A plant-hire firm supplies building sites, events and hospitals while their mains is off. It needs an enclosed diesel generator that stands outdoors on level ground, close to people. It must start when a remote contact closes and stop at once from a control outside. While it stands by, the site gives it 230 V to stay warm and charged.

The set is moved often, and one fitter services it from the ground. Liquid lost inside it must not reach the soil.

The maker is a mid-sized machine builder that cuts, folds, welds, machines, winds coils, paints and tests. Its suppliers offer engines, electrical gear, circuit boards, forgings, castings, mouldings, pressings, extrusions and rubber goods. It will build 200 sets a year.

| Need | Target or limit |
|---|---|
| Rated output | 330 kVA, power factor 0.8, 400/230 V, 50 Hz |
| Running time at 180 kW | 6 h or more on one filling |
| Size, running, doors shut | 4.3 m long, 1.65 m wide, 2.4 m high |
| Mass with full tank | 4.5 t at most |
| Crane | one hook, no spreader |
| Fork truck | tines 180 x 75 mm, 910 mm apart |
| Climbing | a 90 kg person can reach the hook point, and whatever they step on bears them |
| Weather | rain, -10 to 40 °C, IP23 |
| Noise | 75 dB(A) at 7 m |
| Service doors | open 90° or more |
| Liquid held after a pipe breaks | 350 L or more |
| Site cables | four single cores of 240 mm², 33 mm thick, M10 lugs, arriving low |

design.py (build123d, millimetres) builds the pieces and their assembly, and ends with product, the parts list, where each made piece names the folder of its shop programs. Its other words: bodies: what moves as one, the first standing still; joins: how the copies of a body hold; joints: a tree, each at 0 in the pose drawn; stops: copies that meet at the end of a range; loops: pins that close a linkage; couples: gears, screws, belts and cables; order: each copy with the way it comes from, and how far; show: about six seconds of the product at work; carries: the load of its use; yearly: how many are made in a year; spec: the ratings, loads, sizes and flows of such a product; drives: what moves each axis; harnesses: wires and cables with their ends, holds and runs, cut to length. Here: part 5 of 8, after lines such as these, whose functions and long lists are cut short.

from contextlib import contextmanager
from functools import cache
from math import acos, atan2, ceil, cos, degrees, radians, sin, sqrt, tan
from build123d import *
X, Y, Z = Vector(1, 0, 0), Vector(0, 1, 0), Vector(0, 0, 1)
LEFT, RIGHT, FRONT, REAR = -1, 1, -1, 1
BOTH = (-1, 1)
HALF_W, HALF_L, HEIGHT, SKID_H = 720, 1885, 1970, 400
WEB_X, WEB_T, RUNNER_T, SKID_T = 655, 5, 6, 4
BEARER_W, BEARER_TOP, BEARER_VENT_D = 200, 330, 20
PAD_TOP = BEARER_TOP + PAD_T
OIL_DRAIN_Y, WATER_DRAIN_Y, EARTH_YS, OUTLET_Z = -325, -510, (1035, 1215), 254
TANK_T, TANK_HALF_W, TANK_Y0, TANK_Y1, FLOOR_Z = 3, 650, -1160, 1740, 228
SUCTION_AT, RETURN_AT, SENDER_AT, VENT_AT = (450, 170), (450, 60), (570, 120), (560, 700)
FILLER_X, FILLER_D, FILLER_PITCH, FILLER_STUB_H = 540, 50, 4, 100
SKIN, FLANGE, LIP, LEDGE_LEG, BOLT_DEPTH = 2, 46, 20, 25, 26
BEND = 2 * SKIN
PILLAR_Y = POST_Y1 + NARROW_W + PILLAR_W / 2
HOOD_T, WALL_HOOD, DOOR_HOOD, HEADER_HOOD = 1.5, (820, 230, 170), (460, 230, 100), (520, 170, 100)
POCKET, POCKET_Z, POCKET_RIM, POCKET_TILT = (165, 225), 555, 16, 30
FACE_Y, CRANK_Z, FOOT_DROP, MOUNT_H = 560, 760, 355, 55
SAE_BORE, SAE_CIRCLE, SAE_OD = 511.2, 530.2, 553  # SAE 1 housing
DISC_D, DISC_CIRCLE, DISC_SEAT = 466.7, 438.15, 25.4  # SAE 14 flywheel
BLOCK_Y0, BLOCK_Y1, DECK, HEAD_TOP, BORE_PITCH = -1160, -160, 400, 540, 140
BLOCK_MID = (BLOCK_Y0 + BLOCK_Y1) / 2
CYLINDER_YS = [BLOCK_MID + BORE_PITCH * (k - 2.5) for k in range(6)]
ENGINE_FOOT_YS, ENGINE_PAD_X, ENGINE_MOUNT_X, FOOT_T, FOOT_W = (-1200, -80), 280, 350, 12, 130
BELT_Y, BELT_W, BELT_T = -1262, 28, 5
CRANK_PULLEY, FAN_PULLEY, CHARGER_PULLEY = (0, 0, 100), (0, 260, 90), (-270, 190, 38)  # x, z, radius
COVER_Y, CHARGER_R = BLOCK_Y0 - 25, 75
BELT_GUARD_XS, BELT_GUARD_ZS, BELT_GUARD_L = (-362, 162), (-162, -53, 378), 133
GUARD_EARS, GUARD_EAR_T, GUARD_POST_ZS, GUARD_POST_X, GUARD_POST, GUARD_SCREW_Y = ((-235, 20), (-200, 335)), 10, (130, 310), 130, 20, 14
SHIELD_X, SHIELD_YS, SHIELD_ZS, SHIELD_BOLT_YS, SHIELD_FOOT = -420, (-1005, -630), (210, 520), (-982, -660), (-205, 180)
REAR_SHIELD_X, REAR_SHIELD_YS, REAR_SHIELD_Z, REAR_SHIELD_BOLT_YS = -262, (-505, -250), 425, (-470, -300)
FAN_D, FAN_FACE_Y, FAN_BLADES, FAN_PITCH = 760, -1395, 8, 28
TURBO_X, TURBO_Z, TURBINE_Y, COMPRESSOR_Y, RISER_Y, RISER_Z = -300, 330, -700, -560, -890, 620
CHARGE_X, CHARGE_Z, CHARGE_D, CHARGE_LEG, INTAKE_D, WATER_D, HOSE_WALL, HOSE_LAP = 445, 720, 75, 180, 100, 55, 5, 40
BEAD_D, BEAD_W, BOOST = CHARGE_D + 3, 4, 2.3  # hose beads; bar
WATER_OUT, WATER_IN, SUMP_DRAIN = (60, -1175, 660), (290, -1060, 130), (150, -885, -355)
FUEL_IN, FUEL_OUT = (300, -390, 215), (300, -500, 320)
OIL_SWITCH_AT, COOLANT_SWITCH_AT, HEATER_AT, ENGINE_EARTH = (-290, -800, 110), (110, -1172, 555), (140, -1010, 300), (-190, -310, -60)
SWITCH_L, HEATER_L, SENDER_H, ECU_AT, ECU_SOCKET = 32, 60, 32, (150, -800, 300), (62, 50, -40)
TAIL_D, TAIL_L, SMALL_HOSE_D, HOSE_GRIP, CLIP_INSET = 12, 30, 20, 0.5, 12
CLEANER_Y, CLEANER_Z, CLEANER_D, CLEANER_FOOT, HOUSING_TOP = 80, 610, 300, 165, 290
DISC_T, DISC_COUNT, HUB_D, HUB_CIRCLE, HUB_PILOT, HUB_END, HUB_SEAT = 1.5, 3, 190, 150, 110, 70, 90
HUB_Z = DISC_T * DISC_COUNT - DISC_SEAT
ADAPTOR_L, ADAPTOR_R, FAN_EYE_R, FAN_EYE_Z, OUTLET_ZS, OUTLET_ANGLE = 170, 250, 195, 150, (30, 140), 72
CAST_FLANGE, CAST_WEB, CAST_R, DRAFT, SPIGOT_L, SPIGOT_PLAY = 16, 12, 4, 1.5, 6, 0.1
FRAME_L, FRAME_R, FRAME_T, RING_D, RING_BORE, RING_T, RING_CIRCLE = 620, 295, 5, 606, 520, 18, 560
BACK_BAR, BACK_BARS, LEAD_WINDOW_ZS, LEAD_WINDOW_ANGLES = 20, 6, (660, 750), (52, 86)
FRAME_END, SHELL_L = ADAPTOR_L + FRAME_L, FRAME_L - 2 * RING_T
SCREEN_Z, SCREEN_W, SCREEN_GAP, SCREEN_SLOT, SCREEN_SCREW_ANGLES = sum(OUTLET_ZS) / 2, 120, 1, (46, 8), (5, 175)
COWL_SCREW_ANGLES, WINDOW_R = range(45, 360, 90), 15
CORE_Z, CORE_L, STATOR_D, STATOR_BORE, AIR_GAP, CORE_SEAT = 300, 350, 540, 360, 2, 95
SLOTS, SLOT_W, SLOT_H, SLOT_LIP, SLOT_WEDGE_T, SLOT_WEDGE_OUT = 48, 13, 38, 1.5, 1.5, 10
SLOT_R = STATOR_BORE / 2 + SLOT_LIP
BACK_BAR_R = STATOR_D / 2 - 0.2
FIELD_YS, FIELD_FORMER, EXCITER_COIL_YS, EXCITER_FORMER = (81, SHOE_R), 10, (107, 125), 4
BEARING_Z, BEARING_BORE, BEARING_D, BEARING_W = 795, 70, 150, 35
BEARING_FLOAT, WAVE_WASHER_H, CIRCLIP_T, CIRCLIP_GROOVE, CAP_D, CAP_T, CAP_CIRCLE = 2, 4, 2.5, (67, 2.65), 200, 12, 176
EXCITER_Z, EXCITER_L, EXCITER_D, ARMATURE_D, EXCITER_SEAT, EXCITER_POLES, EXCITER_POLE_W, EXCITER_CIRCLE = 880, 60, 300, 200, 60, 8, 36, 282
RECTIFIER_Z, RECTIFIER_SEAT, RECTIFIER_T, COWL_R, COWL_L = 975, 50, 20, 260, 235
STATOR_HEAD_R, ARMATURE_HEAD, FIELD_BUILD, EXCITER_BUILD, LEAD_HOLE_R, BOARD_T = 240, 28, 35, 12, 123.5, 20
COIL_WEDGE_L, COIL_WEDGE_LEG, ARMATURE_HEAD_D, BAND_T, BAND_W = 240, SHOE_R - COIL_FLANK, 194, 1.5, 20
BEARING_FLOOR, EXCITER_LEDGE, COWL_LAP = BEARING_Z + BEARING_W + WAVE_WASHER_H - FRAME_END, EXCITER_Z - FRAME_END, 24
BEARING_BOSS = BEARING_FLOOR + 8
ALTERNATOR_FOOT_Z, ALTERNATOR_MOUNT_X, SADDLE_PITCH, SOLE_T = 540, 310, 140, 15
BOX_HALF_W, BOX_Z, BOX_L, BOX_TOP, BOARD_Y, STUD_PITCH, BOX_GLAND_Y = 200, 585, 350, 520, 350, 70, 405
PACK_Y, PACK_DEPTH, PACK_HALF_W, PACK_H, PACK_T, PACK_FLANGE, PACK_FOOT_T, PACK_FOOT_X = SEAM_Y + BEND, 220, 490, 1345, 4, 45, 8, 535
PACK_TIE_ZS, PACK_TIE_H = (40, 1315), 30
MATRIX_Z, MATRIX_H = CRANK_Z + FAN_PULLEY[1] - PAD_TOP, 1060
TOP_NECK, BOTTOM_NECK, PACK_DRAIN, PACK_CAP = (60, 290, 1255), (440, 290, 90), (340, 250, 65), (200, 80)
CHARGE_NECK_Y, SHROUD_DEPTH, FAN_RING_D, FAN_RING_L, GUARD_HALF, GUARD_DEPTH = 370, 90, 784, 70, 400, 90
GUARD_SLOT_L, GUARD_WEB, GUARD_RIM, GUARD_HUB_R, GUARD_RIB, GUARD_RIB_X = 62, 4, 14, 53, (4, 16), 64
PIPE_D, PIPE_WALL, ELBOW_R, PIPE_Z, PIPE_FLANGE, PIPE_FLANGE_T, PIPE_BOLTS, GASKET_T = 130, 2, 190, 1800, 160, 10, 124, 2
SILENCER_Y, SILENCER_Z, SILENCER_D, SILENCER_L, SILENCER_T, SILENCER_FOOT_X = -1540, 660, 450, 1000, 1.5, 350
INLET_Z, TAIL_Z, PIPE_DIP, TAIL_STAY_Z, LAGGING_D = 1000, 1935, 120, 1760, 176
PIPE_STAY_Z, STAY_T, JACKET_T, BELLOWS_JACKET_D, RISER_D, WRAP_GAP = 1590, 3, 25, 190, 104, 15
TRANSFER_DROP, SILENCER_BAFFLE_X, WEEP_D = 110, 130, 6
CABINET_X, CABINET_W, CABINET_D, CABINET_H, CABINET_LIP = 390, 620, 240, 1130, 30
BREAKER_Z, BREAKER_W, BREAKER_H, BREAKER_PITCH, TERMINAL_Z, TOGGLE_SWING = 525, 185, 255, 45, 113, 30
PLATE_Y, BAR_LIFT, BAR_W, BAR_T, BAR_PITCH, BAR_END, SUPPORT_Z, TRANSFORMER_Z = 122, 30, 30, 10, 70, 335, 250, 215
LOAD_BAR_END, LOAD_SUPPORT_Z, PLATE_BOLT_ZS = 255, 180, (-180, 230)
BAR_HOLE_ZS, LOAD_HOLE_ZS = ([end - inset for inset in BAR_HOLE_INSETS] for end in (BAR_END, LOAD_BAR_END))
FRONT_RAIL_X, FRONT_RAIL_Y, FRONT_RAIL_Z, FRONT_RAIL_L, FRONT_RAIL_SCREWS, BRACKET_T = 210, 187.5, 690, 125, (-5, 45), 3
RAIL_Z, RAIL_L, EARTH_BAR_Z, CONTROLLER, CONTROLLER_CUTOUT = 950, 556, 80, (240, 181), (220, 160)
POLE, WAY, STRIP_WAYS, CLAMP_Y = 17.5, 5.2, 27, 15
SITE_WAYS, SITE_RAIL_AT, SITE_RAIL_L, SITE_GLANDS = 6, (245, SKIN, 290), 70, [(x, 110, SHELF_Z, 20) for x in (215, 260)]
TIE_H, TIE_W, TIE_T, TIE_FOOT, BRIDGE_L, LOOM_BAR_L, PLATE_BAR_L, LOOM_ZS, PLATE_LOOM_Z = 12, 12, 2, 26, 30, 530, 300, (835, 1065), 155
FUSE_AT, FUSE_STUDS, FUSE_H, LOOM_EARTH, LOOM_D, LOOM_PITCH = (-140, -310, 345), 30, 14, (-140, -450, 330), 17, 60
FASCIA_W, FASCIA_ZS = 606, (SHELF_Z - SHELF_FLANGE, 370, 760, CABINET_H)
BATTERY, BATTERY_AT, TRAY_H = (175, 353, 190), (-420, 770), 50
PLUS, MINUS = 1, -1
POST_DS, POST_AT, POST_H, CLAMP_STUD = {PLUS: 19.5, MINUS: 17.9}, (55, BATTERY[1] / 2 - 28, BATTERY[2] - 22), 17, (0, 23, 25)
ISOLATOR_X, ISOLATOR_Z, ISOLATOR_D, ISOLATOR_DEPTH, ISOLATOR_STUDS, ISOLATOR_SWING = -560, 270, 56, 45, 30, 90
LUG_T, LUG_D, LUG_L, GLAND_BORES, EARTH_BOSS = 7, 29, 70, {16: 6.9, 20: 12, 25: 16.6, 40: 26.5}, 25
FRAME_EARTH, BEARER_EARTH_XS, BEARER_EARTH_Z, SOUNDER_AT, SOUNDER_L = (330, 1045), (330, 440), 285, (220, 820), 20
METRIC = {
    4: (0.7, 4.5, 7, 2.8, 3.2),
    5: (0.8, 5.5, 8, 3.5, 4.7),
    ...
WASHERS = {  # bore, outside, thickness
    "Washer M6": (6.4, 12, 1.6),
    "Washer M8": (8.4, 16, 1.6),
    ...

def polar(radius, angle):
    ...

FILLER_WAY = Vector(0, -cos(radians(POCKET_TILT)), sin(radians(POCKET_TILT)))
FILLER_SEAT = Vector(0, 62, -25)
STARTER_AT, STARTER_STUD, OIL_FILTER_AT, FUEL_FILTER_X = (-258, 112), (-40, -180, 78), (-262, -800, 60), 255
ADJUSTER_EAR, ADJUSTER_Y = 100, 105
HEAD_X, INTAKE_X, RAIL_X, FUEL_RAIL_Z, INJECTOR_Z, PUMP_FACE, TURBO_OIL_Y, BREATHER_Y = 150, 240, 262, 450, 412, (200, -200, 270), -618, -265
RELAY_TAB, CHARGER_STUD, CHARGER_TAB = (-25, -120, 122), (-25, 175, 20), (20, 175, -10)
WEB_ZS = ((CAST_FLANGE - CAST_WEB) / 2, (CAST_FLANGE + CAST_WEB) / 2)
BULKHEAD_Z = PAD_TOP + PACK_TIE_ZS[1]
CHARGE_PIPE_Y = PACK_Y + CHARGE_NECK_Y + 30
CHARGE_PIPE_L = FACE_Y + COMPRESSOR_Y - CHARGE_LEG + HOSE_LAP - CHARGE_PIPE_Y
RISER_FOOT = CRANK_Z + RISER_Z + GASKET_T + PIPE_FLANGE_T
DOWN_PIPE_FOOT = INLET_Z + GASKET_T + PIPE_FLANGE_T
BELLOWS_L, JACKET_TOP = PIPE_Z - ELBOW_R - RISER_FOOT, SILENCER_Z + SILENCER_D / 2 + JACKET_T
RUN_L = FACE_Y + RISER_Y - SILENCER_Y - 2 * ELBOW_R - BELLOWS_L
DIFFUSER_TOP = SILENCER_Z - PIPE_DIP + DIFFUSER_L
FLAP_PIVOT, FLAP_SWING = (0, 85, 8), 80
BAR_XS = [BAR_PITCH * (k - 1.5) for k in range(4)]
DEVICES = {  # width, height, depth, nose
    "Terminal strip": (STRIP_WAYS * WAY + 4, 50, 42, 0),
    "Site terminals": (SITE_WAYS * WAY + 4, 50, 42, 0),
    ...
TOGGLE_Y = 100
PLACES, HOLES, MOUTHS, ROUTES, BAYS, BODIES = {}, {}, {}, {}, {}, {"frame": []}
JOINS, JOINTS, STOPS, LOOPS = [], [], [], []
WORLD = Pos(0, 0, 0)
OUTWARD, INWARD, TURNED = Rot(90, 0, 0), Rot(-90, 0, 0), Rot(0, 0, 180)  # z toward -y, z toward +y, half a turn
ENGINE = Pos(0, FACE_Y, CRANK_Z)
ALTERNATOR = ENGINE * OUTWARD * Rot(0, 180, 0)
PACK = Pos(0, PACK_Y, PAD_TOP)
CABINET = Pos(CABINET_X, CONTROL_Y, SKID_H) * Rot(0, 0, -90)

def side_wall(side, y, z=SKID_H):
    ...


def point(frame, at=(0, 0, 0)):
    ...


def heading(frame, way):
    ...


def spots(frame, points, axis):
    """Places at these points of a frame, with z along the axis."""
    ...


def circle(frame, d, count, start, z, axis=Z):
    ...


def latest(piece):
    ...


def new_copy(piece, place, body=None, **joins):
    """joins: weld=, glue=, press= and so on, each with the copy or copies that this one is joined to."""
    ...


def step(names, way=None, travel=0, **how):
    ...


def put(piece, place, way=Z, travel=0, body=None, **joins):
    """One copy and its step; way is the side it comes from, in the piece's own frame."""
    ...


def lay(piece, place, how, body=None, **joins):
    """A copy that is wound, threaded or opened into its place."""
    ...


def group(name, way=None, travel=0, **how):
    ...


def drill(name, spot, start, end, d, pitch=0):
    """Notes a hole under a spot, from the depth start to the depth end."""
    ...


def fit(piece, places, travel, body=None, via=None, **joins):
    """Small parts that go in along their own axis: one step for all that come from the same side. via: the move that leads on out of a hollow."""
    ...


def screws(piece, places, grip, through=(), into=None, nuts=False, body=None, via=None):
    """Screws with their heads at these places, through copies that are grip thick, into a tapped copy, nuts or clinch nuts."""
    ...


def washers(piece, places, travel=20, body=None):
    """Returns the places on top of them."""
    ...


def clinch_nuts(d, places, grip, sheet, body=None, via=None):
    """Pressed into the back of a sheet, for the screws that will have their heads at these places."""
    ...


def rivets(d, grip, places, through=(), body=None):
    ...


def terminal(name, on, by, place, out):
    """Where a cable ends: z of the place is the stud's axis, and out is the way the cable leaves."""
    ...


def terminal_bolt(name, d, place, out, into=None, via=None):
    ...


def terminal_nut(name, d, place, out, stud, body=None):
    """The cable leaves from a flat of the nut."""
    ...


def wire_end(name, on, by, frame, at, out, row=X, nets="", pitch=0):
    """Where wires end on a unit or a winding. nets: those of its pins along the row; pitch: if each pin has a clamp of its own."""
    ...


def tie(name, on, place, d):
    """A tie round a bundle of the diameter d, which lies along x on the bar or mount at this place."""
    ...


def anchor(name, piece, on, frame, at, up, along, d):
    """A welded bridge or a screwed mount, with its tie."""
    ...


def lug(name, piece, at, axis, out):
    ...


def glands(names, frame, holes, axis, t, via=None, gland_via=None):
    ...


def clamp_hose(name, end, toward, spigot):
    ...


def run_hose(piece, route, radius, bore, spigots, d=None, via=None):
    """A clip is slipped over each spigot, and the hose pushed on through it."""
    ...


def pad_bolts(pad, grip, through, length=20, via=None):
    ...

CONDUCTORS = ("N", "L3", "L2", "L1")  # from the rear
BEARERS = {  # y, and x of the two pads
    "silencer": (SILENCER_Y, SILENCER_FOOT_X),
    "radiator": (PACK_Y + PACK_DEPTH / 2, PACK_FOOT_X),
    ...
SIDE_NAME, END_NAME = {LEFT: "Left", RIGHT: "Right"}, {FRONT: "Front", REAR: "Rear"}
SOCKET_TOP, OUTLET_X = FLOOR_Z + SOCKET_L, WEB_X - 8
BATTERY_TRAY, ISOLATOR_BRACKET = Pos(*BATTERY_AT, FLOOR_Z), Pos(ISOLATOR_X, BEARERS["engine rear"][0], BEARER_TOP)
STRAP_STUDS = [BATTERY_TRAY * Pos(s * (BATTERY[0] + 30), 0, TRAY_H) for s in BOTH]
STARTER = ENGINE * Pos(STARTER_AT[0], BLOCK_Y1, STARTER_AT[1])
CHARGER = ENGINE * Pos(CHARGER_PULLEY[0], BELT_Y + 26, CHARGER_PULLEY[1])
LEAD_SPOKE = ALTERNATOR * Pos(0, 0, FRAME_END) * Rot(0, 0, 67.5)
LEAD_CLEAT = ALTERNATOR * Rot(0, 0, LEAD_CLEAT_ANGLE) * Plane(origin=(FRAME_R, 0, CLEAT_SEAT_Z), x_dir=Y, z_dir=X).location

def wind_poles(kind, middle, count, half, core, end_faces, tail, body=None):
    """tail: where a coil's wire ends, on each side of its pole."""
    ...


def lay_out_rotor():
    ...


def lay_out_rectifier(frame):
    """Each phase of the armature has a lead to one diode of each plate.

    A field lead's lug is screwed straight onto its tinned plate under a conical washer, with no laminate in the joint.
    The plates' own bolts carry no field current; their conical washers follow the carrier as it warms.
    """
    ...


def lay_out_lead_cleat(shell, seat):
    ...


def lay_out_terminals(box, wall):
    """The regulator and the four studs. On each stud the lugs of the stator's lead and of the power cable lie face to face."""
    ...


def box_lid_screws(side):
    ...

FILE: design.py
def lay_out_alternator():
    """Returns the drive discs."""

    def at(z):
        return ALTERNATOR * Pos(0, 0, z)

    box = at(BOX_Z)
    core = put("Stator core", at(CORE_Z))
    places = [at(ADAPTOR_L + RING_T) * Rot(0, 0, 360 / BACK_BARS * k) * Pos(0, BACK_BAR_R + BACK_BAR / 2, 0) for k in range(BACK_BARS)]
    bars = [put("Stator bar", place, Y, 50, weld=core) for place in places]
    shell = put("Stator shell", at(ADAPTOR_L + RING_T), Z, FRAME_L, weld=bars)
    rings = [put("Stator ring", place, -Z, 50, weld=[shell, *bars]) for place in (at(ADAPTOR_L), at(FRAME_END) * Rot(0, 180, 0))]
    saddles = [put("Stator saddle", at(ALTERNATOR_FOOT_Z + s * SADDLE_PITCH / 2), -Y, 200, weld=shell) for s in BOTH]
    sole = put("Stator sole", ALTERNATOR * Pos(0, -FOOT_DROP, ALTERNATOR_FOOT_Z) * INWARD, -Z, 50, weld=saddles)
    earth = Pos(*FRAME_EARTH, CRANK_Z - FOOT_DROP + SOLE_T)
    put("Earth boss", earth, Z, 50, weld=sole)
    terminal_bolt("alternator frame", 10, earth * Pos(0, 0, EARTH_BOSS), -Y)
    put("Stator lug", ALTERNATOR * Pos(0, FRAME_R, BOX_Z - BOX_L / 2 - 70), Y, 100, weld=shell)
    seat = put("Cleat seat", LEAD_CLEAT, Z, 50, weld=shell)
    ends = [put("Box end", box * Pos(0, 0, s * (BOX_L - SKIN) / 2), Y, 150, weld=shell) for s in BOTH]
    brackets = [put("Board bracket", box * Rot(0, turn, 0) * Pos(0, BOARD_Y, SKIN - BOX_L / 2), Y, 250, weld=end) for turn, end in zip((0, 180), ends)]
    sides = [put(piece, box * Rot(0, turn, 0), X, 200, weld=[shell, *ends]) for piece, turn in (("Box gland side", 180), ("Box regulator side", 0))]
    for s, side in zip(BOTH, sides):
        clinch_nuts(6, box_lid_screws(s), 2 * SKIN, side, via=X * s * 45)
    slant = Vector(polar(1, 130))
    anchor("stator", "Stator bridge", shell, at(CORE_Z - 30), slant * FRAME_R, slant, Z, LOOM_D)
    anchor("box front", "Stator bridge", ends[0], box, (-170, 440, -BOX_L / 2), -Z, Y, LOOM_D)
    anchor("box end", "Stator bridge", ends[0], box, (100, 465, SKIN - BOX_L / 2), Z, X, 6)
    anchor("box wall", "Stator bridge", sides[1], box, (BOX_HALF_W - SKIN, 380, 152), -X, Y, 6)
    lay_out_lead_cleat(shell, seat)
    winding = lay("Stator winding", at(CORE_Z), "wound", glue=core)
    mouths = [at(CORE_Z + CORE_L + SLOT_WEDGE_OUT) * Rot(0, 0, 360 / SLOTS * k) * Pos(SLOT_R + SLOT_WEDGE_T / 2, 0, 0) * Rot(180, 0, 0) for k in range(SLOTS)]
    fit("Slot wedge", mouths, FRAME_L, glue=winding)
    adaptor = put("Adaptor", ALTERNATOR, -Z, 50)
    bolts = circle(ALTERNATOR, RING_CIRCLE, 8, 22.5, ADAPTOR_L - CAST_FLANGE, -Z)
    for half, way in ((bolts[:4], Z), (bolts[4:], -Z)):
        screws("Hex bolt M12x35", half, CAST_FLANGE, [adaptor], rings[0], via=way * 250)
    with group("rotor", -Y, 1150):
        pack = lay_out_rotor()
    put("Wave washer", at(BEARING_Z + BEARING_W), Z, 250)
    with group("end bracket", Y, 250):
        bracket = put("End bracket", at(FRAME_END))
        anchor("spoke", "Tie mount", bracket, LEAD_SPOKE, (200, 0, WEB_ZS[0]), -Z, X, 7)
    screws("Hex bolt M12x35", circle(ALTERNATOR, RING_CIRCLE, 8, 22.5, FRAME_END + CAST_FLANGE), CAST_FLANGE, [bracket], rings[1])
    cap_screws = circle(at(FRAME_END), CAP_CIRCLE, 4, 45, BEARING_BOSS)
    screws("Cap screw M6x70", cap_screws, BEARING_BOSS + SPIGOT_L, [bracket], "Bearing cap-1")
    with group("exciter armature", Y, 200):
        core = put("Armature core", at(EXCITER_Z), body="crank", press="Rotor shaft-1")
        winding = lay("Armature winding", at(EXCITER_Z), "wound", "crank", glue=core)
        for z in (1 - ARMATURE_HEAD, EXCITER_L + ARMATURE_HEAD - BAND_W - 1):
            lay("Armature band", at(EXCITER_Z + z), "wound", "crank", glue=winding)
    with group("exciter field", Y, 200):
        core = put("Exciter field core", at(EXCITER_Z))
        tail = (14, 120, -EXCITER_L / 2 - EXCITER_FORMER - EXCITER_BUILD)
        wind_poles("Exciter", at(EXCITER_Z + EXCITER_L / 2), EXCITER_POLES, EXCITER_L / 2, core, [core, core], tail)
    screws("Cap screw M6x70", circle(ALTERNATOR, EXCITER_CIRCLE, 4, 22.5, EXCITER_Z + EXCITER_L), EXCITER_L, [core], bracket)
    with group("rectifier", Y, 60):
        lay_out_rectifier(at(RECTIFIER_Z))
    with group("cowl", Y, 250):
        cowl = put("Cowl shell", at(FRAME_END + CAST_FLANGE))
        put("Cowl end", at(FRAME_END + CAST_FLANGE + COWL_L), Z, 20, weld=cowl)
    radial = [at(FRAME_END + CAST_FLANGE + COWL_LAP / 2) * Rot(0, 0, angle) * Pos(COWL_R + HOOD_T, 0, 0) * Rot(0, 90, 0) for angle in COWL_SCREW_ANGLES]
    screws("Hex bolt M6x12", radial, HOOD_T, [cowl], bracket)
    lay_out_terminals(box, sides[1])
    return pack


def wheel(at):
    return ENGINE * Pos(at[0], BELT_Y, at[1]) * OUTWARD


ENGINE_PARTS = [  # as the engine comes: piece, place, body, finish, kilograms
    ("Engine block", ENGINE, None, "#3d4247 paint", 378),
    ("Cylinder head", ENGINE, None, "#3d4247 paint", 160),
    ("Injection system", ENGINE, None, "zinc steel", 16),
    ("Rocker cover", ENGINE, None, "#1e2022 paint", 12),
    ("Breather tube", ENGINE, None, "#1e2022 paint", 1),
    ("Oil sump", ENGINE, None, "#1e2022 paint", 20),
    ("Dipstick", ENGINE * Pos(190, CYLINDER_YS[2], -70), None, "#d9b310 plastic", 0.2),
    ("Exhaust manifold", ENGINE, None, "#6a4a3c paint", 45),
    ("Turbo compressor", ENGINE, None, "aluminium", 8),
    ("Starter motor", STARTER, None, "zinc steel", 14),
    ("Charging alternator", CHARGER, None, "aluminium", 8),
    ("Belt adjuster", CHARGER * Pos(0, ADJUSTER_Y, ADJUSTER_EAR), None, "zinc steel", 0.3),
    ("Oil filter", ENGINE * Pos(OIL_FILTER_AT), None, "white paint", 2),
    ("Fuel filter", ENGINE * Pos(FUEL_FILTER_X, FUEL_IN[1], 190), None, "white paint", 1),
    ("Fuel filter", ENGINE * Pos(FUEL_FILTER_X, FUEL_OUT[1], 190), None, "white paint", 1),
    ("Engine control unit", ENGINE * Pos(ECU_AT), None, "aluminium", 2),
    ("Crankshaft", ENGINE * OUTWARD, "crank", "steel", 190),
    ("Fan pulley", wheel(FAN_PULLEY), "fan", "blackened steel", 10),
    ("Charging pulley", wheel(CHARGER_PULLEY), "charging pulley", "blackened steel", 1),
    ("Fan belt", ENGINE * Pos(0, BELT_Y, 0), None, "black rubber", 0.2),
]


def lay_out_engine_electrics():
    crankcase, head, starter, charger = "Engine block-1", "Cylinder head-1", "Starter motor-1", "Charging alternator-1"
    for piece, at, axis, d, casting, length, by, nets in (
        ("Oil pressure switch", OIL_SWITCH_AT, Z, 12, crankcase, SWITCH_L, "Superseal 2", "OIL COMMON"),
        ("Coolant switch", COOLANT_SWITCH_AT, X, 12, head, SWITCH_L, "Superseal 2", "HOT COMMON"),
        ("Block heater", HEATER_AT, X, 36, crankcase, HEATER_L, "mould", "AUX_L AUX_N PE"),
    ):
        (port,) = spots(ENGINE, [at], axis)
        drill(casting, port, 0, 15, d, 1.5)
        wire_end(piece.lower(), put(piece, port, Z, 20), by, port, Z * length, Z, X, nets)
    wire_end("control unit", "Engine control unit-1", "Deutsch 4", ENGINE * Pos(ECU_AT), ECU_SOCKET, X, Y, "RUN 0V CAN_H CAN_L")
    terminal_bolt("engine block", 10, *spots(ENGINE, [ENGINE_EARTH], -X), -Z, crankcase)
    terminal_bolt("loom earth", 8, *spots(ENGINE, [LOOM_EARTH], -X), -Z, crankcase, via=Vector(-60, 150, 0))
    (stud,) = spots(STARTER, [STARTER_STUD], -Y)
    terminal_nut("starter", 10, stud, -X, starter)
    terminal_nut("starter feed", 10, stud * Pos(0, 0, METRIC[10][4]), Z, starter)
    wire_end("starter relay", starter, "spade 6.3", STARTER, RELAY_TAB, -Y)
    terminal_nut("charging output", 8, *spots(CHARGER, [CHARGER_STUD], Y), -Z, charger)
    wire_end("charging field", charger, "spade 6.3", CHARGER, CHARGER_TAB, Y)
    holder = ENGINE * Plane(origin=FUSE_AT, x_dir=Y, z_dir=-X).location
    fuse = put("Feed fuse", holder, Z, 30)
    screws("Hex bolt M6x16", spots(holder, [(s * 35, 0, 5) for s in BOTH], Z), 5, [fuse], crankcase)
    for s, name in zip(BOTH, ("fuse in", "fuse out")):
        terminal_nut(name, 5, holder * Pos(s * FUSE_STUDS / 2, 0, FUSE_H), -Z, fuse)
    slant = heading(Rot(0, -50, 0), X)
    for name, at, up, along, d in (
        ("housing", slant * SAE_OD / 2 - Y * 40, slant, Y, LOOM_D),
        ("block rear", (0, BLOCK_Y1, 350), Y, X, 9),
        ("block corner", (120, BLOCK_Y1, 370), Y, X + Z, 14),
        ("left 1", (-150, BLOCK_MID + 3 * BORE_PITCH, 260), -X, Y, 9),
        ("left 2", (-150, BLOCK_MID + 2 * BORE_PITCH, 260), -X, Y, 12),
        ("left 3", (-215, -600, 100), -X, Y, 12),
        ("left 4", (-320, OIL_FILTER_AT[1] - 35, 90), -X, Y, 11),
    ):
        anchor(name, "Tie mount", crankcase, ENGINE, at, up, along, d)
    for k, d in enumerate((14, 14, 14, 11, 6)):  # along the intake manifold
        anchor(f"right {k + 1}", "Tie mount", head, ENGINE, (INTAKE_X, -290 - 180 * k, 495), X, Y, d)


def lay_out_engine_guards():
    cover = ENGINE * Pos(0, COVER_Y, 0) * TURNED
    pan = ENGINE * Pos(0, COVER_Y, BELT_GUARD_ZS[0]) * OUTWARD
    # The pan stays on for work on the belt. The two guards over it come off sideways, by screws that are reached from the doors.
    screws("Hex bolt M6x12", spots(cover, [(s * 144, SKIN, -78) for s in BOTH], Y), SKIN, [put("Belt guard pan", pan, -Y, 400)], "Engine block-1")
    heads = spots(ENGINE, [(x, COVER_Y + GUARD_EAR_T, z) for x, z in GUARD_EARS], Y)
    with group("belt guard", -X, 400):
        clinch_nuts(6, heads, GUARD_EAR_T + SKIN, put("Belt guard", cover))
    screws("Hex bolt M6x20", heads, GUARD_EAR_T, ["Engine block-1"], via=-X * 200)
    heads = spots(ENGINE, [(BELT_GUARD_XS[1], COVER_Y - GUARD_SCREW_Y, z) for z in GUARD_POST_ZS], X)
    screws("Hex bolt M6x12", heads, SKIN, [put("Belt guard side", cover, -X, 400)], "Engine block-1")
    shield, (x, z) = put("Heat shield", ENGINE, -X, 300), SHIELD_FOOT
    screws("Hex bolt M8x16", spots(ENGINE, [(x - HOOD_T, y, z) for y in SHIELD_BOLT_YS], -X), HOOD_T, [shield], "Engine block-1")
    for sheet, ys in ((shield, SHIELD_BOLT_YS), (put("Manifold shield", ENGINE, -X, 300), REAR_SHIELD_BOLT_YS)):
        screws("Hex bolt M8x16", spots(ENGINE, [(x - 5, y, SHIELD_ZS[1]) for y in ys], Z), HOOD_T, [sheet], "Exhaust manifold-1")


def lay_out_power_unit(pads):
    mounts = {}
    for load in ("engine front", "engine rear", "alternator"):
        for side in BOTH:
            y, x = BEARERS[load]
            place = Pos(side * x, y, PAD_TOP)
            mounts[load, side] = (put("Vibration mount", place, Z, 100), place)
            pad_bolts(pads[load, side], 5, mounts[load, side][0])
    feet = {("alternator", side): ("Stator sole-1", SOLE_T) for side in BOTH}
    with group("power unit", Z, 600):
        step([new_copy(piece, place, body) for piece, place, body, *_ in ENGINE_PARTS])
        lay_out_engine_electrics()
        with group("alternator", Y, 300):
            pack = lay_out_alternator()
        housing_bolts, disc_bolts = circle(ALTERNATOR, SAE_CIRCLE, 12, 15, CAST_FLANGE), circle(ALTERNATOR, DISC_CIRCLE, 8, -22.5, HUB_Z)
        for half in (housing_bolts[:6], housing_bolts[6:]):
            screws("Hex bolt M10x35", half, CAST_FLANGE, ["Adaptor-1"], "Engine block-1")
        for pair in zip(disc_bolts[::2], disc_bolts[1::2]):  # through the adaptor's windows
            screws("Hex bolt M12x25", pair, DISC_T * DISC_COUNT, pack, "Crankshaft-1", body="crank", via=Y * 54)
        for turn in (0, 180):
            screen = put("Adaptor screen", ALTERNATOR * Rot(0, 0, turn), Y, 400)
            radial = [ALTERNATOR * Rot(0, 0, turn + angle) * Pos(ADAPTOR_R + HOOD_T, 0, SCREEN_Z) * Rot(0, 90, 0) for angle in SCREEN_SCREW_ANGLES]
            screws("Hex bolt M6x12", radial, HOOD_T, [screen], "Adaptor-1")
        for load, y in zip(("engine front", "engine rear"), ENGINE_FOOT_YS):
            for side in BOTH:
                frame = ENGINE * Pos(side * ENGINE_PAD_X, y, -FOOT_DROP) * Rot(0, 0, 90 - 90 * side)
                with group(f"{SIDE_NAME[side]} {load} foot", X * side, 250):
                    foot = put("Engine foot", frame)
                    for s in BOTH:
                        put("Foot gusset", frame * Pos(FOOT_T, s * (FOOT_W / 2 - 14), FOOT_T), X, 150, weld=foot)
                screws("Hex bolt M16x35", spots(frame, [(FOOT_T, s * 35, FOOT_DROP - z) for s in BOTH for z in (90, 160)], X), FOOT_T, [foot], "Engine block-1")
                feet[load, side] = (foot, FOOT_T)
        lay_out_engine_guards()
        hub = ENGINE * Pos(0, FAN_FACE_Y, FAN_PULLEY[1]) * OUTWARD
        screws("Hex bolt M10x25", circle(hub, 64, 4, 0, 6), 6, [put("Cooling fan", hub, Z, 100, "fan")], "Fan pulley-1", body="fan")
    for key, (mount, place) in mounts.items():
        foot, t = feet[key]
        screws("Hex bolt M16x35", [place * Pos(0, 0, MOUNT_H + t)], t, [foot], mount)
    bracket = put("Cleaner bracket", ENGINE * Pos(0, 0, HOUSING_TOP), Z, 600)
    screws("Hex bolt M12x25", spots(ENGINE, [(s * 80, -75, HOUSING_TOP + RUNNER_T) for s in BOTH], Z), RUNNER_T, [bracket], "Engine block-1")
    cleaner = ENGINE * Pos(0, CLEANER_Y, CLEANER_Z)
    places = spots(cleaner, [(a * 80, b * 45, -CLEANER_FOOT - RUNNER_T) for a in BOTH for b in BOTH], -Z)
    screws("Hex bolt M8x20", places, RUNNER_T, [bracket], put("Air cleaner", cleaner, Z, 400))
    lid = put("Box lid", ALTERNATOR * Pos(0, BOX_TOP + SKIN, BOX_Z - BOX_L / 2 - 5) * TURNED, -Y, 50)
    screws("Hex bolt M6x12", box_lid_screws(LEFT) + box_lid_screws(RIGHT), SKIN, [lid])
    for name, at in (("crank", CRANK_PULLEY), ("fan", FAN_PULLEY), ("charging pulley", CHARGER_PULLEY)):
        JOINTS.append({"name": name, "type": "hinge", "on": "frame", "moves": name, "at": wheel(at).position, "axis": Y})


def lay_out_cooling(pads):
    face = PACK * Pos(0, PACK_DEPTH + SHROUD_DEPTH, MATRIX_Z)
    guard_face = face * Pos(0, GUARD_DEPTH, 0)
    guard_bolts = {side: spots(face, [(side * (GUARD_HALF + 17), SKIN, z) for z in (-300, 300)], Y) for side in BOTH}
    uprights, feet = {}, {}
    with group("cooling pack", path=[(0, -200, 0), (0, 0, 1500)]):
        radiator = put("Radiator", PACK)
        for side in BOTH:
            frame = PACK * Pos(side * PACK_HALF_W, PACK_DEPTH / 2, 0) * Rot(0, 0, 90 - 90 * side)
            with group(f"{SIDE_NAME[side]} upright", X * side, 100):
                uprights[side] = put("Radiator upright", frame)
                feet[side] = put("Radiator foot", frame * Pos(PACK_FOOT_X - PACK_HALF_W, 0, 0), -Z, 30, weld=uprights[side])
            x = side * (PACK_HALF_W + PACK_T)
            screws("Hex bolt M8x16", spots(PACK, [(x, 55, MATRIX_Z + 400 * k) for k in (-1, 0, 1)], X * side), PACK_T, [uprights[side]], radiator)
        cooler = put("Charge cooler", PACK, Y, 300)
        ties = [put("Radiator tie", PACK * Pos(0, 0, PACK_TIE_ZS[0]) * INWARD, Y, 100), put("Radiator tie", PACK * Pos(0, PACK_DEPTH, PACK_TIE_ZS[1]) * OUTWARD, Y, 320)]
        tie_zs = (PACK_TIE_ZS[0] - 17, PACK_TIE_ZS[1] + 17)
        for side in BOTH:
            x = side * (PACK_HALF_W + PACK_T)
            screws("Hex bolt M8x16", spots(PACK, [(x, PACK_DEPTH - 55, MATRIX_Z + 400 * k) for k in (-1, 0, 1)], X * side), PACK_T, [uprights[side]], cooler)
            for tie, z in zip(ties, tie_zs):
                screws("Hex bolt M8x16", spots(PACK, [(x, PACK_DEPTH / 2 + s * 30, z) for s in BOTH], X * side), PACK_T + SKIN, [uprights[side], tie], nuts=True)
        with group("shroud", Y, 200):
            shroud = put("Fan shroud", face * Pos(0, 0, -MATRIX_H / 2) * TURNED)
            put("Fan ring", face * Pos(0, 30, 0) * OUTWARD, -Z, 100, weld=shroud)
            clinch_nuts(6, guard_bolts[LEFT] + guard_bolts[RIGHT], 2 * SKIN, shroud)
        for side in BOTH:
            places = spots(PACK, [(side * (PACK_HALF_W + 27), PACK_DEPTH + SKIN, MATRIX_Z + z) for z in (-480, 100, 340)], Y)
            screws("Hex bolt M8x16", places, SKIN, [shroud], uprights[side])
        for piece, z, tie, bolt_z in zip(("Bulkhead foot", "Bulkhead top"), (BEARER_TOP, BULKHEAD_Z), ties, tie_zs):
            sheet = put(piece, Pos(0, PACK_Y, z) * OUTWARD, Z, 100)
            heads = spots(PACK, [(x, -SKIN, bolt_z) for x in (-430, 0, 430)], -Y)
            if piece == "Bulkhead foot":
                rivets(4, 2 * SKIN, heads, [sheet, tie])
            else:
                screws("Hex bolt M8x16", heads, 2 * SKIN, [sheet, tie], nuts=True)
    for side in BOTH:
        pad_bolts(pads["radiator", side], PACK_FOOT_T, feet[side], 25)
        place = guard_face * (TURNED if side == LEFT else Rot(180, 0, 0))
        with group(f"{SIDE_NAME[side]} fan guard", X * side, 800):
            guard = put("Fan guard", place)
            put("Guard rib", place * Pos(GUARD_RIB_X, SKIN + GUARD_RIB[1] / 2, BEND - GUARD_HALF), Y, GUARD_DEPTH, weld=guard)
        screws("Hex bolt M6x12", guard_bolts[side], SKIN, [guard])
    for side in BOTH:
        wing = put("Bulkhead wing", Pos(0, PACK_Y - SKIN / 2, 0) * Rot(0, 0, 90 - 90 * side) * Pos(0, SKIN / 2, 0) * OUTWARD, Z * side, 100)
        places = spots(PACK, [(side * (PACK_HALF_W + 27), -SKIN, MATRIX_Z + z) for z in (-480, 100, 340)], -Y)
        screws("Hex bolt M8x16", places, SKIN, [wing], uprights[side])


def lay_out_hoses():
    top, bottom, drain = (point(PACK, at) for at in (TOP_NECK, BOTTOM_NECK, PACK_DRAIN))
    outlet, pump, sump = (point(ENGINE, at) for at in (WATER_OUT, WATER_IN, SUMP_DRAIN))
    run_hose("Top hose", [outlet - Z * HOSE_LAP, (top.X, outlet.Y, top.Z), top - Y * HOSE_LAP], 100, WATER_D, ["Cylinder head-1", "Radiator-1"])
    route = [bottom - Y * HOSE_LAP, (bottom.X, pump.Y, bottom.Z), (bottom.X, pump.Y, pump.Z), pump - X * HOSE_LAP]
    run_hose("Bottom hose", route, 100, WATER_D, ["Radiator-1", "Engine block-1"])
    route = [(-150, CLEANER_Y, CLEANER_Z), (TURBO_X, CLEANER_Y, CLEANER_Z), (TURBO_X, -200, TURBO_Z), (TURBO_X, COMPRESSOR_Y + 80, TURBO_Z)]
    run_hose("Intake hose", [point(ENGINE, at) for at in route], 90, INTAKE_D, ["Air cleaner-1", "Turbo compressor-1"])
    for side, spigot in ((LEFT, "Turbo compressor-1"), (RIGHT, "Cylinder head-1")):
        line = Pos(side * CHARGE_X, CHARGE_PIPE_Y, CRANK_Z + CHARGE_Z) * INWARD
        corner = ENGINE * Pos(side * CHARGE_X, COMPRESSOR_Y, CHARGE_Z) * Rot(0, 45 + 45 * side, 0)
        sleeve = put("Charge sleeve", line * Pos(0, 0, -30 - HOSE_LAP), Z, 60)
        with group(f"{SIDE_NAME[side]} charge pipe", Y, 60):
            pipe = put("Charge pipe", line)
            for z, way in ((0, -Z), (CHARGE_PIPE_L - BEAD_W, Z)):
                put("Hose bead", line * Pos(0, 0, z), way, 20, weld=pipe)
        elbow = lay("Charge elbow", corner, "threaded")
        clamp_hose(sleeve, point(line, -Z * (30 + HOSE_LAP)), line.position, "Charge cooler-1")
        clamp_hose(sleeve, point(line, Z * HOSE_LAP), line.position, pipe)
        clamp_hose(elbow, point(corner, -Y * CHARGE_LEG), corner.position, pipe)
        clamp_hose(elbow, point(corner, -Z * CHARGE_LEG), corner.position, spigot)
    for piece, port, at, tail in (("Fuel hose", FUEL_IN, SUCTION_AT, "Dip tube-1"), ("Return hose", FUEL_OUT, RETURN_AT, "Hose tail-1")):
        end = point(ENGINE, port)
        run_hose(piece, [(*at, SOCKET_TOP + 10), (*at, end.Z), end], 100, TAIL_D, [tail, "Engine block-1"], SMALL_HOSE_D)
    route = [sump, (300, OIL_DRAIN_Y, sump.Z), (480, OIL_DRAIN_Y, OUTLET_Z), (OUTLET_X - 10, OIL_DRAIN_Y, OUTLET_Z)]
    run_hose("Oil drain hose", route, 100, TAIL_D, ["Oil sump-1", "Hose tail-2"], SMALL_HOSE_D, Z * 45)
    route = [drain - Y * TAIL_L, drain + Y * 50, (430, -820, 385), (535, -760, 385), (535, WATER_DRAIN_Y, 385), (535, WATER_DRAIN_Y, OUTLET_Z), (OUTLET_X - 10, WATER_DRAIN_Y, OUTLET_Z)]
    run_hose("Coolant drain hose", route, 60, TAIL_D, ["Radiator-1", "Hose tail-3"], SMALL_HOSE_D)


def lay_out_filler_hose():
    pocket = side_wall(RIGHT, PILLAR_Y, POCKET_Z)
    reach = (HALF_W - FILLER_X - FILLER_SEAT.Y) / FILLER_WAY.Y
    route = [point(pocket, FILLER_SEAT - FILLER_WAY * 15), point(pocket, FILLER_SEAT + FILLER_WAY * reach), (FILLER_X, PILLAR_Y, FLOOR_Z + FILLER_STUB_H - HOSE_LAP)]
    run_hose("Filler hose", route, 75, FILLER_D, ["Filler pocket-1", "Filler stub-1"], via=-X * 45)

def lay_out_exhaust(pads):
    def flange_bolts(side, y, z):
        return spots(Pos(TURBO_X, y, z), [(side * PIPE_BOLTS / 2, s * PIPE_BOLTS / 2, 0) for s in BOTH], Z)

    drum, riser_y, saddles = Pos(0, SILENCER_Y, SILENCER_Z), FACE_Y + RISER_Y, {}
    along = drum * Rot(0, 90, 0)
    with group("silencer", path=[(0, -30, 0), (0, 0, 1700)]):
        shell = put("Silencer shell", drum)
        for side in BOTH:
            frame = along * Rot(90 - 90 * side, 0, 0)
            with group(f"{SIDE_NAME[side]} silencer baffle", X * side, 500):
                baffle = put("Silencer baffle", frame * Pos(0, 0, SILENCER_BAFFLE_X), weld=shell)
                put("Transfer tube", frame * Pos(0, TRANSFER_DROP, SILENCER_BAFFLE_X - 80), Z, 100, weld=baffle)
            put("Silencer end", frame * Pos(0, 0, SILENCER_L / 2 - 6), Z, 50, weld=shell)
            saddles[side] = put("Silencer saddle", Pos(side * SILENCER_FOOT_X, SILENCER_Y, PAD_TOP) * Rot(0, 0, 90 - 90 * side), -Z, 150, weld=shell)
        for piece, x in (("Silencer inlet", TURBO_X), ("Tail pipe", -TURBO_X)):
            with group(piece, Z, 500):
                diffuser = put("Diffuser tube", drum * Pos(x, 0, -PIPE_DIP))
                put(piece, Pos(x, SILENCER_Y, DIFFUSER_TOP), Z, 50, weld=[diffuser, shell])
        inlet, tail = latest("Silencer inlet"), latest("Tail pipe")
        put("Exhaust flange", Pos(TURBO_X, SILENCER_Y, INLET_Z - PIPE_FLANGE_T), Z, 50, weld=inlet)
        stay = put("Tail stay", Pos(-TURBO_X, SILENCER_Y, TAIL_STAY_Z), Y, 200, weld=tail)
    for side in BOTH:
        pad_bolts(pads["silencer", side], SKID_T, saddles[side], via=X * side * 200)
    screws("Hex bolt M8x16", spots(WORLD, [(s * 22 - TURBO_X, PACK_Y, TAIL_STAY_Z + 30) for s in BOTH], Y), SKIN + 3, [stay, "Bulkhead top-1"], nuts=True)
    fit("Exhaust gasket", [Pos(TURBO_X, riser_y, CRANK_Z + RISER_Z), Pos(TURBO_X, SILENCER_Y, INLET_Z)], 1000)
    run = Pos(TURBO_X, SILENCER_Y + ELBOW_R, PIPE_Z) * INWARD
    with group("exhaust pipe", Z, 1000):
        last = put("Exhaust flange", Pos(TURBO_X, riser_y, RISER_FOOT - PIPE_FLANGE_T))
        for piece, place, way in (
            ("Exhaust bellows", Pos(TURBO_X, riser_y, RISER_FOOT), Z),
            ("Exhaust elbow", Pos(TURBO_X, riser_y - ELBOW_R, PIPE_Z - ELBOW_R), Z),
            ("Exhaust bellows", run * Pos(0, 0, RUN_L), -Z),
            ("Exhaust run", run, -Z),
            ("Exhaust elbow", Pos(TURBO_X, SILENCER_Y + ELBOW_R, PIPE_Z - ELBOW_R) * TURNED, Y),
            ("Down pipe", Pos(TURBO_X, SILENCER_Y, DOWN_PIPE_FOOT), -Z),
            ("Exhaust flange", Pos(TURBO_X, SILENCER_Y, DOWN_PIPE_FOOT - PIPE_FLANGE_T), -Z),
        ):
            last = put(piece, place, way, 100, weld=last)
        hanger = put("Down pipe stay", Pos(TURBO_X, SILENCER_Y, PIPE_STAY_Z), Y, 200, weld="Down pipe-1")
        for k, place in enumerate(PLACES["Exhaust elbow"], 1):
            lay("Elbow wrap", place, "wound", tie=f"Exhaust elbow-{k}")
        halves = [put("Exhaust lagging", run * Rot(0, 0, turn), Y, 150, clamp="Exhaust run-1") for turn in (90, 270)]
        for z in (50, RUN_L - 50):
            lay(f"Hose clip {LAGGING_D}", run * Pos(0, 0, z), "opened", clamp=halves)
    for side in BOTH:
        screws("Hex bolt M10x25", flange_bolts(side, riser_y, RISER_FOOT), PIPE_FLANGE_T + GASKET_T, into="Exhaust manifold-1", via=X * side * 25)
        screws("Hex bolt M10x35", flange_bolts(side, SILENCER_Y, DOWN_PIPE_FOOT), 2 * PIPE_FLANGE_T + GASKET_T, nuts=True, via=X * side * 50)
    heads = spots(PACK, [(TURBO_X + s * 22, -SKIN - STAY_T, PACK_TIE_ZS[1] + 17) for s in BOTH], -Y)
    screws("Hex bolt M8x20", heads, STAY_T + 2 * SKIN, [hanger, "Bulkhead top-1", "Radiator tie-2"], nuts=True, via=X * 200)
    lay("Riser jacket", PLACES["Exhaust bellows"][0], "wound", tie="Exhaust manifold-1")
    for k, place in enumerate(PLACES["Exhaust bellows"], 1):
        lay("Bellows jacket", place, "wound", tie=f"Exhaust bellows-{k}")
    lay("Silencer jacket", drum, "wound", tie=shell)
    lay("Down pipe wrap", Pos(TURBO_X, SILENCER_Y, DOWN_PIPE_FOOT + WRAP_GAP), "wound", tie="Down pipe-1")
    lay("Tail pipe wrap", Pos(-TURBO_X, SILENCER_Y, JACKET_TOP), "wound", tie=tail)
    frame = Pos(TURBO_X, PACK_Y - SKIN, PIPE_Z) * OUTWARD
    closer = put("Bulkhead closer", frame, Y, 200)
    screws("Hex bolt M8x16", spots(frame, [(s * (LAGGING_D / 2 + 20), 90, SKIN) for s in BOTH], Z), 2 * SKIN, [closer, "Bulkhead top-1"], nuts=True)
    mouth = Pos(-TURBO_X, SILENCER_Y, TAIL_Z)
    cap = [new_copy("Rain cap collar", mouth, clamp=tail), new_copy("Rain cap flap", mouth, "rain flap")]
    step(cap, Z, 100)
    JOINTS.append({"name": "rain flap", "type": "hinge", "on": "frame", "moves": "rain flap", "at": point(mouth, FLAP_PIVOT), "axis": -X, "range": [0, FLAP_SWING], "holds_by": "load"})
    STOPS.extend([{"joint": "rain flap", "at": 0, "between": [cap[1], tail]}, {"joint": "rain flap", "at": FLAP_SWING, "between": cap}])


def loom_bar(name, piece, on, frame, xs, d):
    bar = put(piece, frame * INWARD, -Y, 350, weld=on)
    for k, x in enumerate(xs, 1):
        tie(f"{name} {k}", bar, frame * Pos(x, 0, 0) * INWARD, d)


def lay_out_breaker(frame):
    plate = put("Breaker plate", frame)
    loom_bar("plate", "Plate loom bar", plate, frame * Pos(0, 0, PLATE_LOOM_Z), (70, 0, -70, -140), 8)
    put("Rail bracket", frame * Pos(0, 0, FRONT_RAIL_Z - BREAKER_Z), X, 100, weld=plate)
    breaker = new_copy("Breaker", frame)
    toggle = new_copy("Breaker toggle", frame * Pos(0, TOGGLE_Y, 0) * Rot(-TOGGLE_SWING / 2, 0, 0), "breaker toggle")
    step([breaker, toggle], X, 50)
    screws("Hex bolt M6x12", spots(frame, [(a * BREAKER_PITCH, -SKIN, b * 70) for a in BOTH for b in BOTH], -Y), SKIN, [plate], breaker)
    joint = {"name": "breaker", "type": "hinge", "on": "frame", "moves": "breaker toggle", "at": point(frame, Y * TOGGLE_Y), "axis": heading(frame, X)}
    JOINTS.append({**joint, "range": [0, TOGGLE_SWING], "holds_by": [breaker, toggle]})
    STOPS.extend({"joint": "breaker", "at": angle, "between": [toggle, breaker]} for angle in (0, TOGGLE_SWING))
    wire_end("shunt trip", breaker, "ferrule", frame, (-BREAKER_W / 2, 20, 60), -X, Z, "TRIP 0V", WAY)
    front, cone = BAR_LIFT + BAR_T, WASHERS["Conical washer M10"][2]
    for end, kind, support_z, hole_z in ((frame, "busbar", SUPPORT_Z, BAR_HOLE_ZS[0]), (frame * Rot(0, 180, 0), "load bar", LOAD_SUPPORT_Z, LOAD_HOLE_ZS[0])):
        bars, incoming = {}, end is frame
        for pole in (-1.5, -0.5, 0.5, 1.5):
            place = end * Pos(0, BAR_LIFT + BAR_T / 2, 0) * Rot(0, 0, 180 * (pole < 0))
            bars[pole] = put(f"Inner {kind}" if abs(pole) < 1 else f"Outer {kind}", place, Z, 200)
            heads = washers("Conical washer M10", spots(end, [(BREAKER_PITCH * pole, front, TERMINAL_Z)], Y), 80)
            screws("Hex bolt M10x25", heads, cone + BAR_T, [bars[pole]], breaker)
        for phase, x in zip((3, 2, 1), BAR_XS[1:] * incoming):
            place = end * Pos(x, 0, TRANSFORMER_Z)
            screws("Cap screw M4x8", spots(place, [(s * 20, -SKIN, 0) for s in BOTH], -Y), SKIN, [plate], put("Current transformer", place, Z, 120))
            wire_end(f"transformer {phase}", latest("Current transformer"), "ferrule", place, (0, 16, -15), -Z, X, f"I{phase} I0", 10)
        support = put("Busbar support", end * Pos(0, 0, support_z) * INWARD, -Y, 100)
        screws("Hex bolt M8x45", spots(end, [(s * 150, BAR_LIFT, support_z) for s in BOTH], Y), BAR_LIFT + SKIN, [support, plate], nuts=True)
        for name, (pole, bar) in zip(CONDUCTORS, bars.items()):
            (head,) = spots(end, [(BAR_PITCH * pole, front, support_z)], Y)
            screws("Hex bolt M8x25", [head], BAR_T, [bar], support)
            stud = Vector(BAR_PITCH * pole, BAR_LIFT, hole_z)
            if incoming and name == "N":
                terminal("sense N", latest("Hex bolt M8x25"), "ring M8", head, Y)
            if incoming:
                lug(f"bar {name}", "Bar lug", point(end, stud + Y * BAR_T), X, Z)
            screws("Hex bolt M10x35", washers("Conical washer M10", spots(end, [stud], -Y)), cone + BAR_T + LUG_T * incoming, nuts=True)
    (link,) = spots(frame, [(BAR_XS[0], BAR_LIFT, BAR_HOLE_ZS[1])], -Y)
    screws("Hex bolt M10x35", washers("Conical washer M10", [link]), cone + BAR_T, nuts=True)
    terminal("star point", latest("Hex bolt M10x35"), "ring M10", link, Y)
    return plate


def lay_out_batteries():
    for s, name in zip(BOTH, ("outer", "inner")):
        place = BATTERY_TRAY * Pos(s * (BATTERY[0] / 2 + 1.5), 0, 3) * Rot(0, 0, 90 - 90 * s)
        battery = put("Battery", place, Z, 200)
        for pole, sign in ((PLUS, "Plus"), (MINUS, "Minus")):
            post = place * Pos(POST_AT[0], pole * POST_AT[1], POST_AT[2]) * Rot(0, 0, 90 - 90 * pole)
            clamp = put(f"{sign} clamp", post, Z, 50, clamp=battery)
            terminal_bolt(f"{name} {sign.lower()}", 8, post * Pos(CLAMP_STUD), -X * s if pole == s else -Y, clamp)
    strap = put("Battery strap", BATTERY_TRAY * Pos(0, 0, TRAY_H), Z, 170)
    for stud in STRAP_STUDS:
        drill(strap, stud, -4, 1, METRIC[8][1] + 1)  # clear of the stud's flange
    fit("Nut M8", [stud * Pos(0, 0, 3) for stud in STRAP_STUDS], 200)
    face = ISOLATOR_BRACKET * Pos(0, 0, ISOLATOR_Z) * Rot(0, -90, 0)
    unit = [new_copy("Isolator", face), new_copy("Isolator key", face, "isolator key")]
    step(unit, -X, 80)
    screws("Hex bolt M6x16", circle(face, 82, 4, 45, 4), 4, [unit[0]], "Isolator bracket-1")
    for s, name in zip(BOTH, ("isolator out", "isolator in")):
        terminal_nut(name, 10, *spots(face, [(0, s * ISOLATOR_STUDS / 2, -ISOLATOR_DEPTH)], -Z), Y * s, unit[0])
    joint = {"name": "battery isolator", "type": "hinge", "on": "frame", "moves": "isolator key", "at": face.position, "axis": -X}
    JOINTS.append({**joint, "range": [0, ISOLATOR_SWING], "holds_by": unit})
    STOPS.extend({"joint": "battery isolator", "at": angle, "between": unit} for angle in (0, ISOLATOR_SWING))


def lay_out_boots():
    """They go on when the cables are bolted."""
    for piece, clamp, k in (("Plus boot", "Plus clamp", 1), ("Angled minus boot", "Minus clamp", 1), ("Angled plus boot", "Plus clamp", 2), ("Minus boot", "Minus clamp", 2)):
        step([new_copy(piece, PLACES[clamp][k - 1], snap=f"{clamp}-{k}")], path=[(0, 0, 50), (-500, 0, 0)])


FASCIA_SCREWS = [spots(CABINET, [(s * (CABINET_W / 2 - 17), CABINET_D + SKIN, z) for s in BOTH for z in (z0 + 30, z1 - 30)], Y) for z0, z1 in zip(FASCIA_ZS, FASCIA_ZS[1:])]
STRIP = {  # its ways from the engine's side; neighbours of one net are bridged, and the earth ways clamp the rail
    "power": "FEED FEED 0V 0V 0V 0V 0V START RUN",
    "stop": "CONTROL CONTROL CONTROL ARMED ARMED",
    "signals": "CHARGE OIL HOT FUEL COMMON COMMON COMMON CAN_H CAN_L",
    "mains": "- AUX_L AUX_N PE",
}
SITE_STRIP = {"site": "SITE_L SITE_N", "remote": "PE - REMOTE COMMON"}
RAIL_UNITS = {  # piece, x, pitch of its clamps, nets below and above
    "start relay": ("Control relay", 70, 9, "START_COIL ARMED", "CONTROL START"),
    "run relay": ("Control relay", 42, 9, "RUN_COIL ARMED", "CONTROL RUN"),
    "trip relay": ("Control relay", 14, 9, "TRIP_COIL 0V", "CONTROL TRIP"),
    "charger": ("Battery charger", -205, 8, "FEED 0V", "AUX_L AUX_N"),
}
FRONT_UNITS = {
    "control breaker": ("Miniature breaker", 2.5 * POLE, POLE, "FEED", "CONTROL"),
    "mains breaker": ("Mains breaker", POLE, POLE, "SITE_L SITE_N", "AUX_L AUX_N"),
    "sensing breaker": ("Sensing breaker", -1.5 * POLE, POLE, "V1 V2 V3", "L1 L2 L3"),
}


def clamps(lips, name, piece, x, pitch, *rows):
    for s, side, nets in zip(BOTH, ("below", "above"), rows):
        wire_end(f"{name} {side}", latest(piece), "ferrule", lips, (x, CLAMP_Y, s * DEVICES[piece][1] / 2), Z * s, -X, nets, pitch)


def snap_on(rail, lips, units):
    for name, (piece, x, *pins) in units.items():
        put(piece, lips * Pos(x, 0, 0), Y, 300, snap=rail)
        clamps(lips, name, piece, x, *pins)


def lay_out_front_rail():
    frame = CABINET * Pos(FRONT_RAIL_X, FRONT_RAIL_Y, FRONT_RAIL_Z)
    rail = put("Front rail", frame, Y, 100)
    screws("Button screw M5x12", spots(frame, [(x, 1, 0) for x in FRONT_RAIL_SCREWS], Y), 1, [rail], "Rail bracket-1")
    snap_on(rail, frame * Pos(0, 7.5, 0), FRONT_UNITS)


def snap_strip(piece, rail, lips, edge, groups):
    widths = [len(nets.split()) * WAY for nets in groups.values()]
    put(piece, lips * Pos(edge - sum(widths) / 2, 0, 0), Y, 300, snap=rail)
    for (name, nets), width in zip(groups.items(), widths):
        clamps(lips, name, piece, edge - width / 2, WAY, nets, nets)
        edge -= width


def lay_out_device_rail(body):
    frame = CABINET * Pos(0, SKIN, RAIL_Z)
    rail, lips = put("Device rail", frame, Y, 300), frame * Pos(0, 7.5, 0)
    rivets(4, 1 + SKIN, spots(frame, [(x, 1, 0) for x in (-250, 0, 250)], Y), [rail, body])
    snap_strip("Terminal strip", rail, lips, 275, STRIP)
    snap_on(rail, lips, RAIL_UNITS)


def lay_out_site_rail(body):
    """The site's 230 V and its start contact come in beside the load cables, and end behind the terminal shield."""
    frame = CABINET * Pos(SITE_RAIL_AT)
    rail = put("Site rail", frame, Y, 300)
    rivets(4, 1 + SKIN, spots(frame, [(s * (SITE_RAIL_L / 2 - 8), 1, 0) for s in BOTH], Y), [rail, body])
    snap_strip("Site terminals", rail, frame * Pos(0, 7.5, 0), SITE_WAYS * WAY / 2, SITE_STRIP)
    glands(["remote start", "site supply"], CABINET, SITE_GLANDS, Z, SKIN, via=Y * 60, gland_via=X * 200)
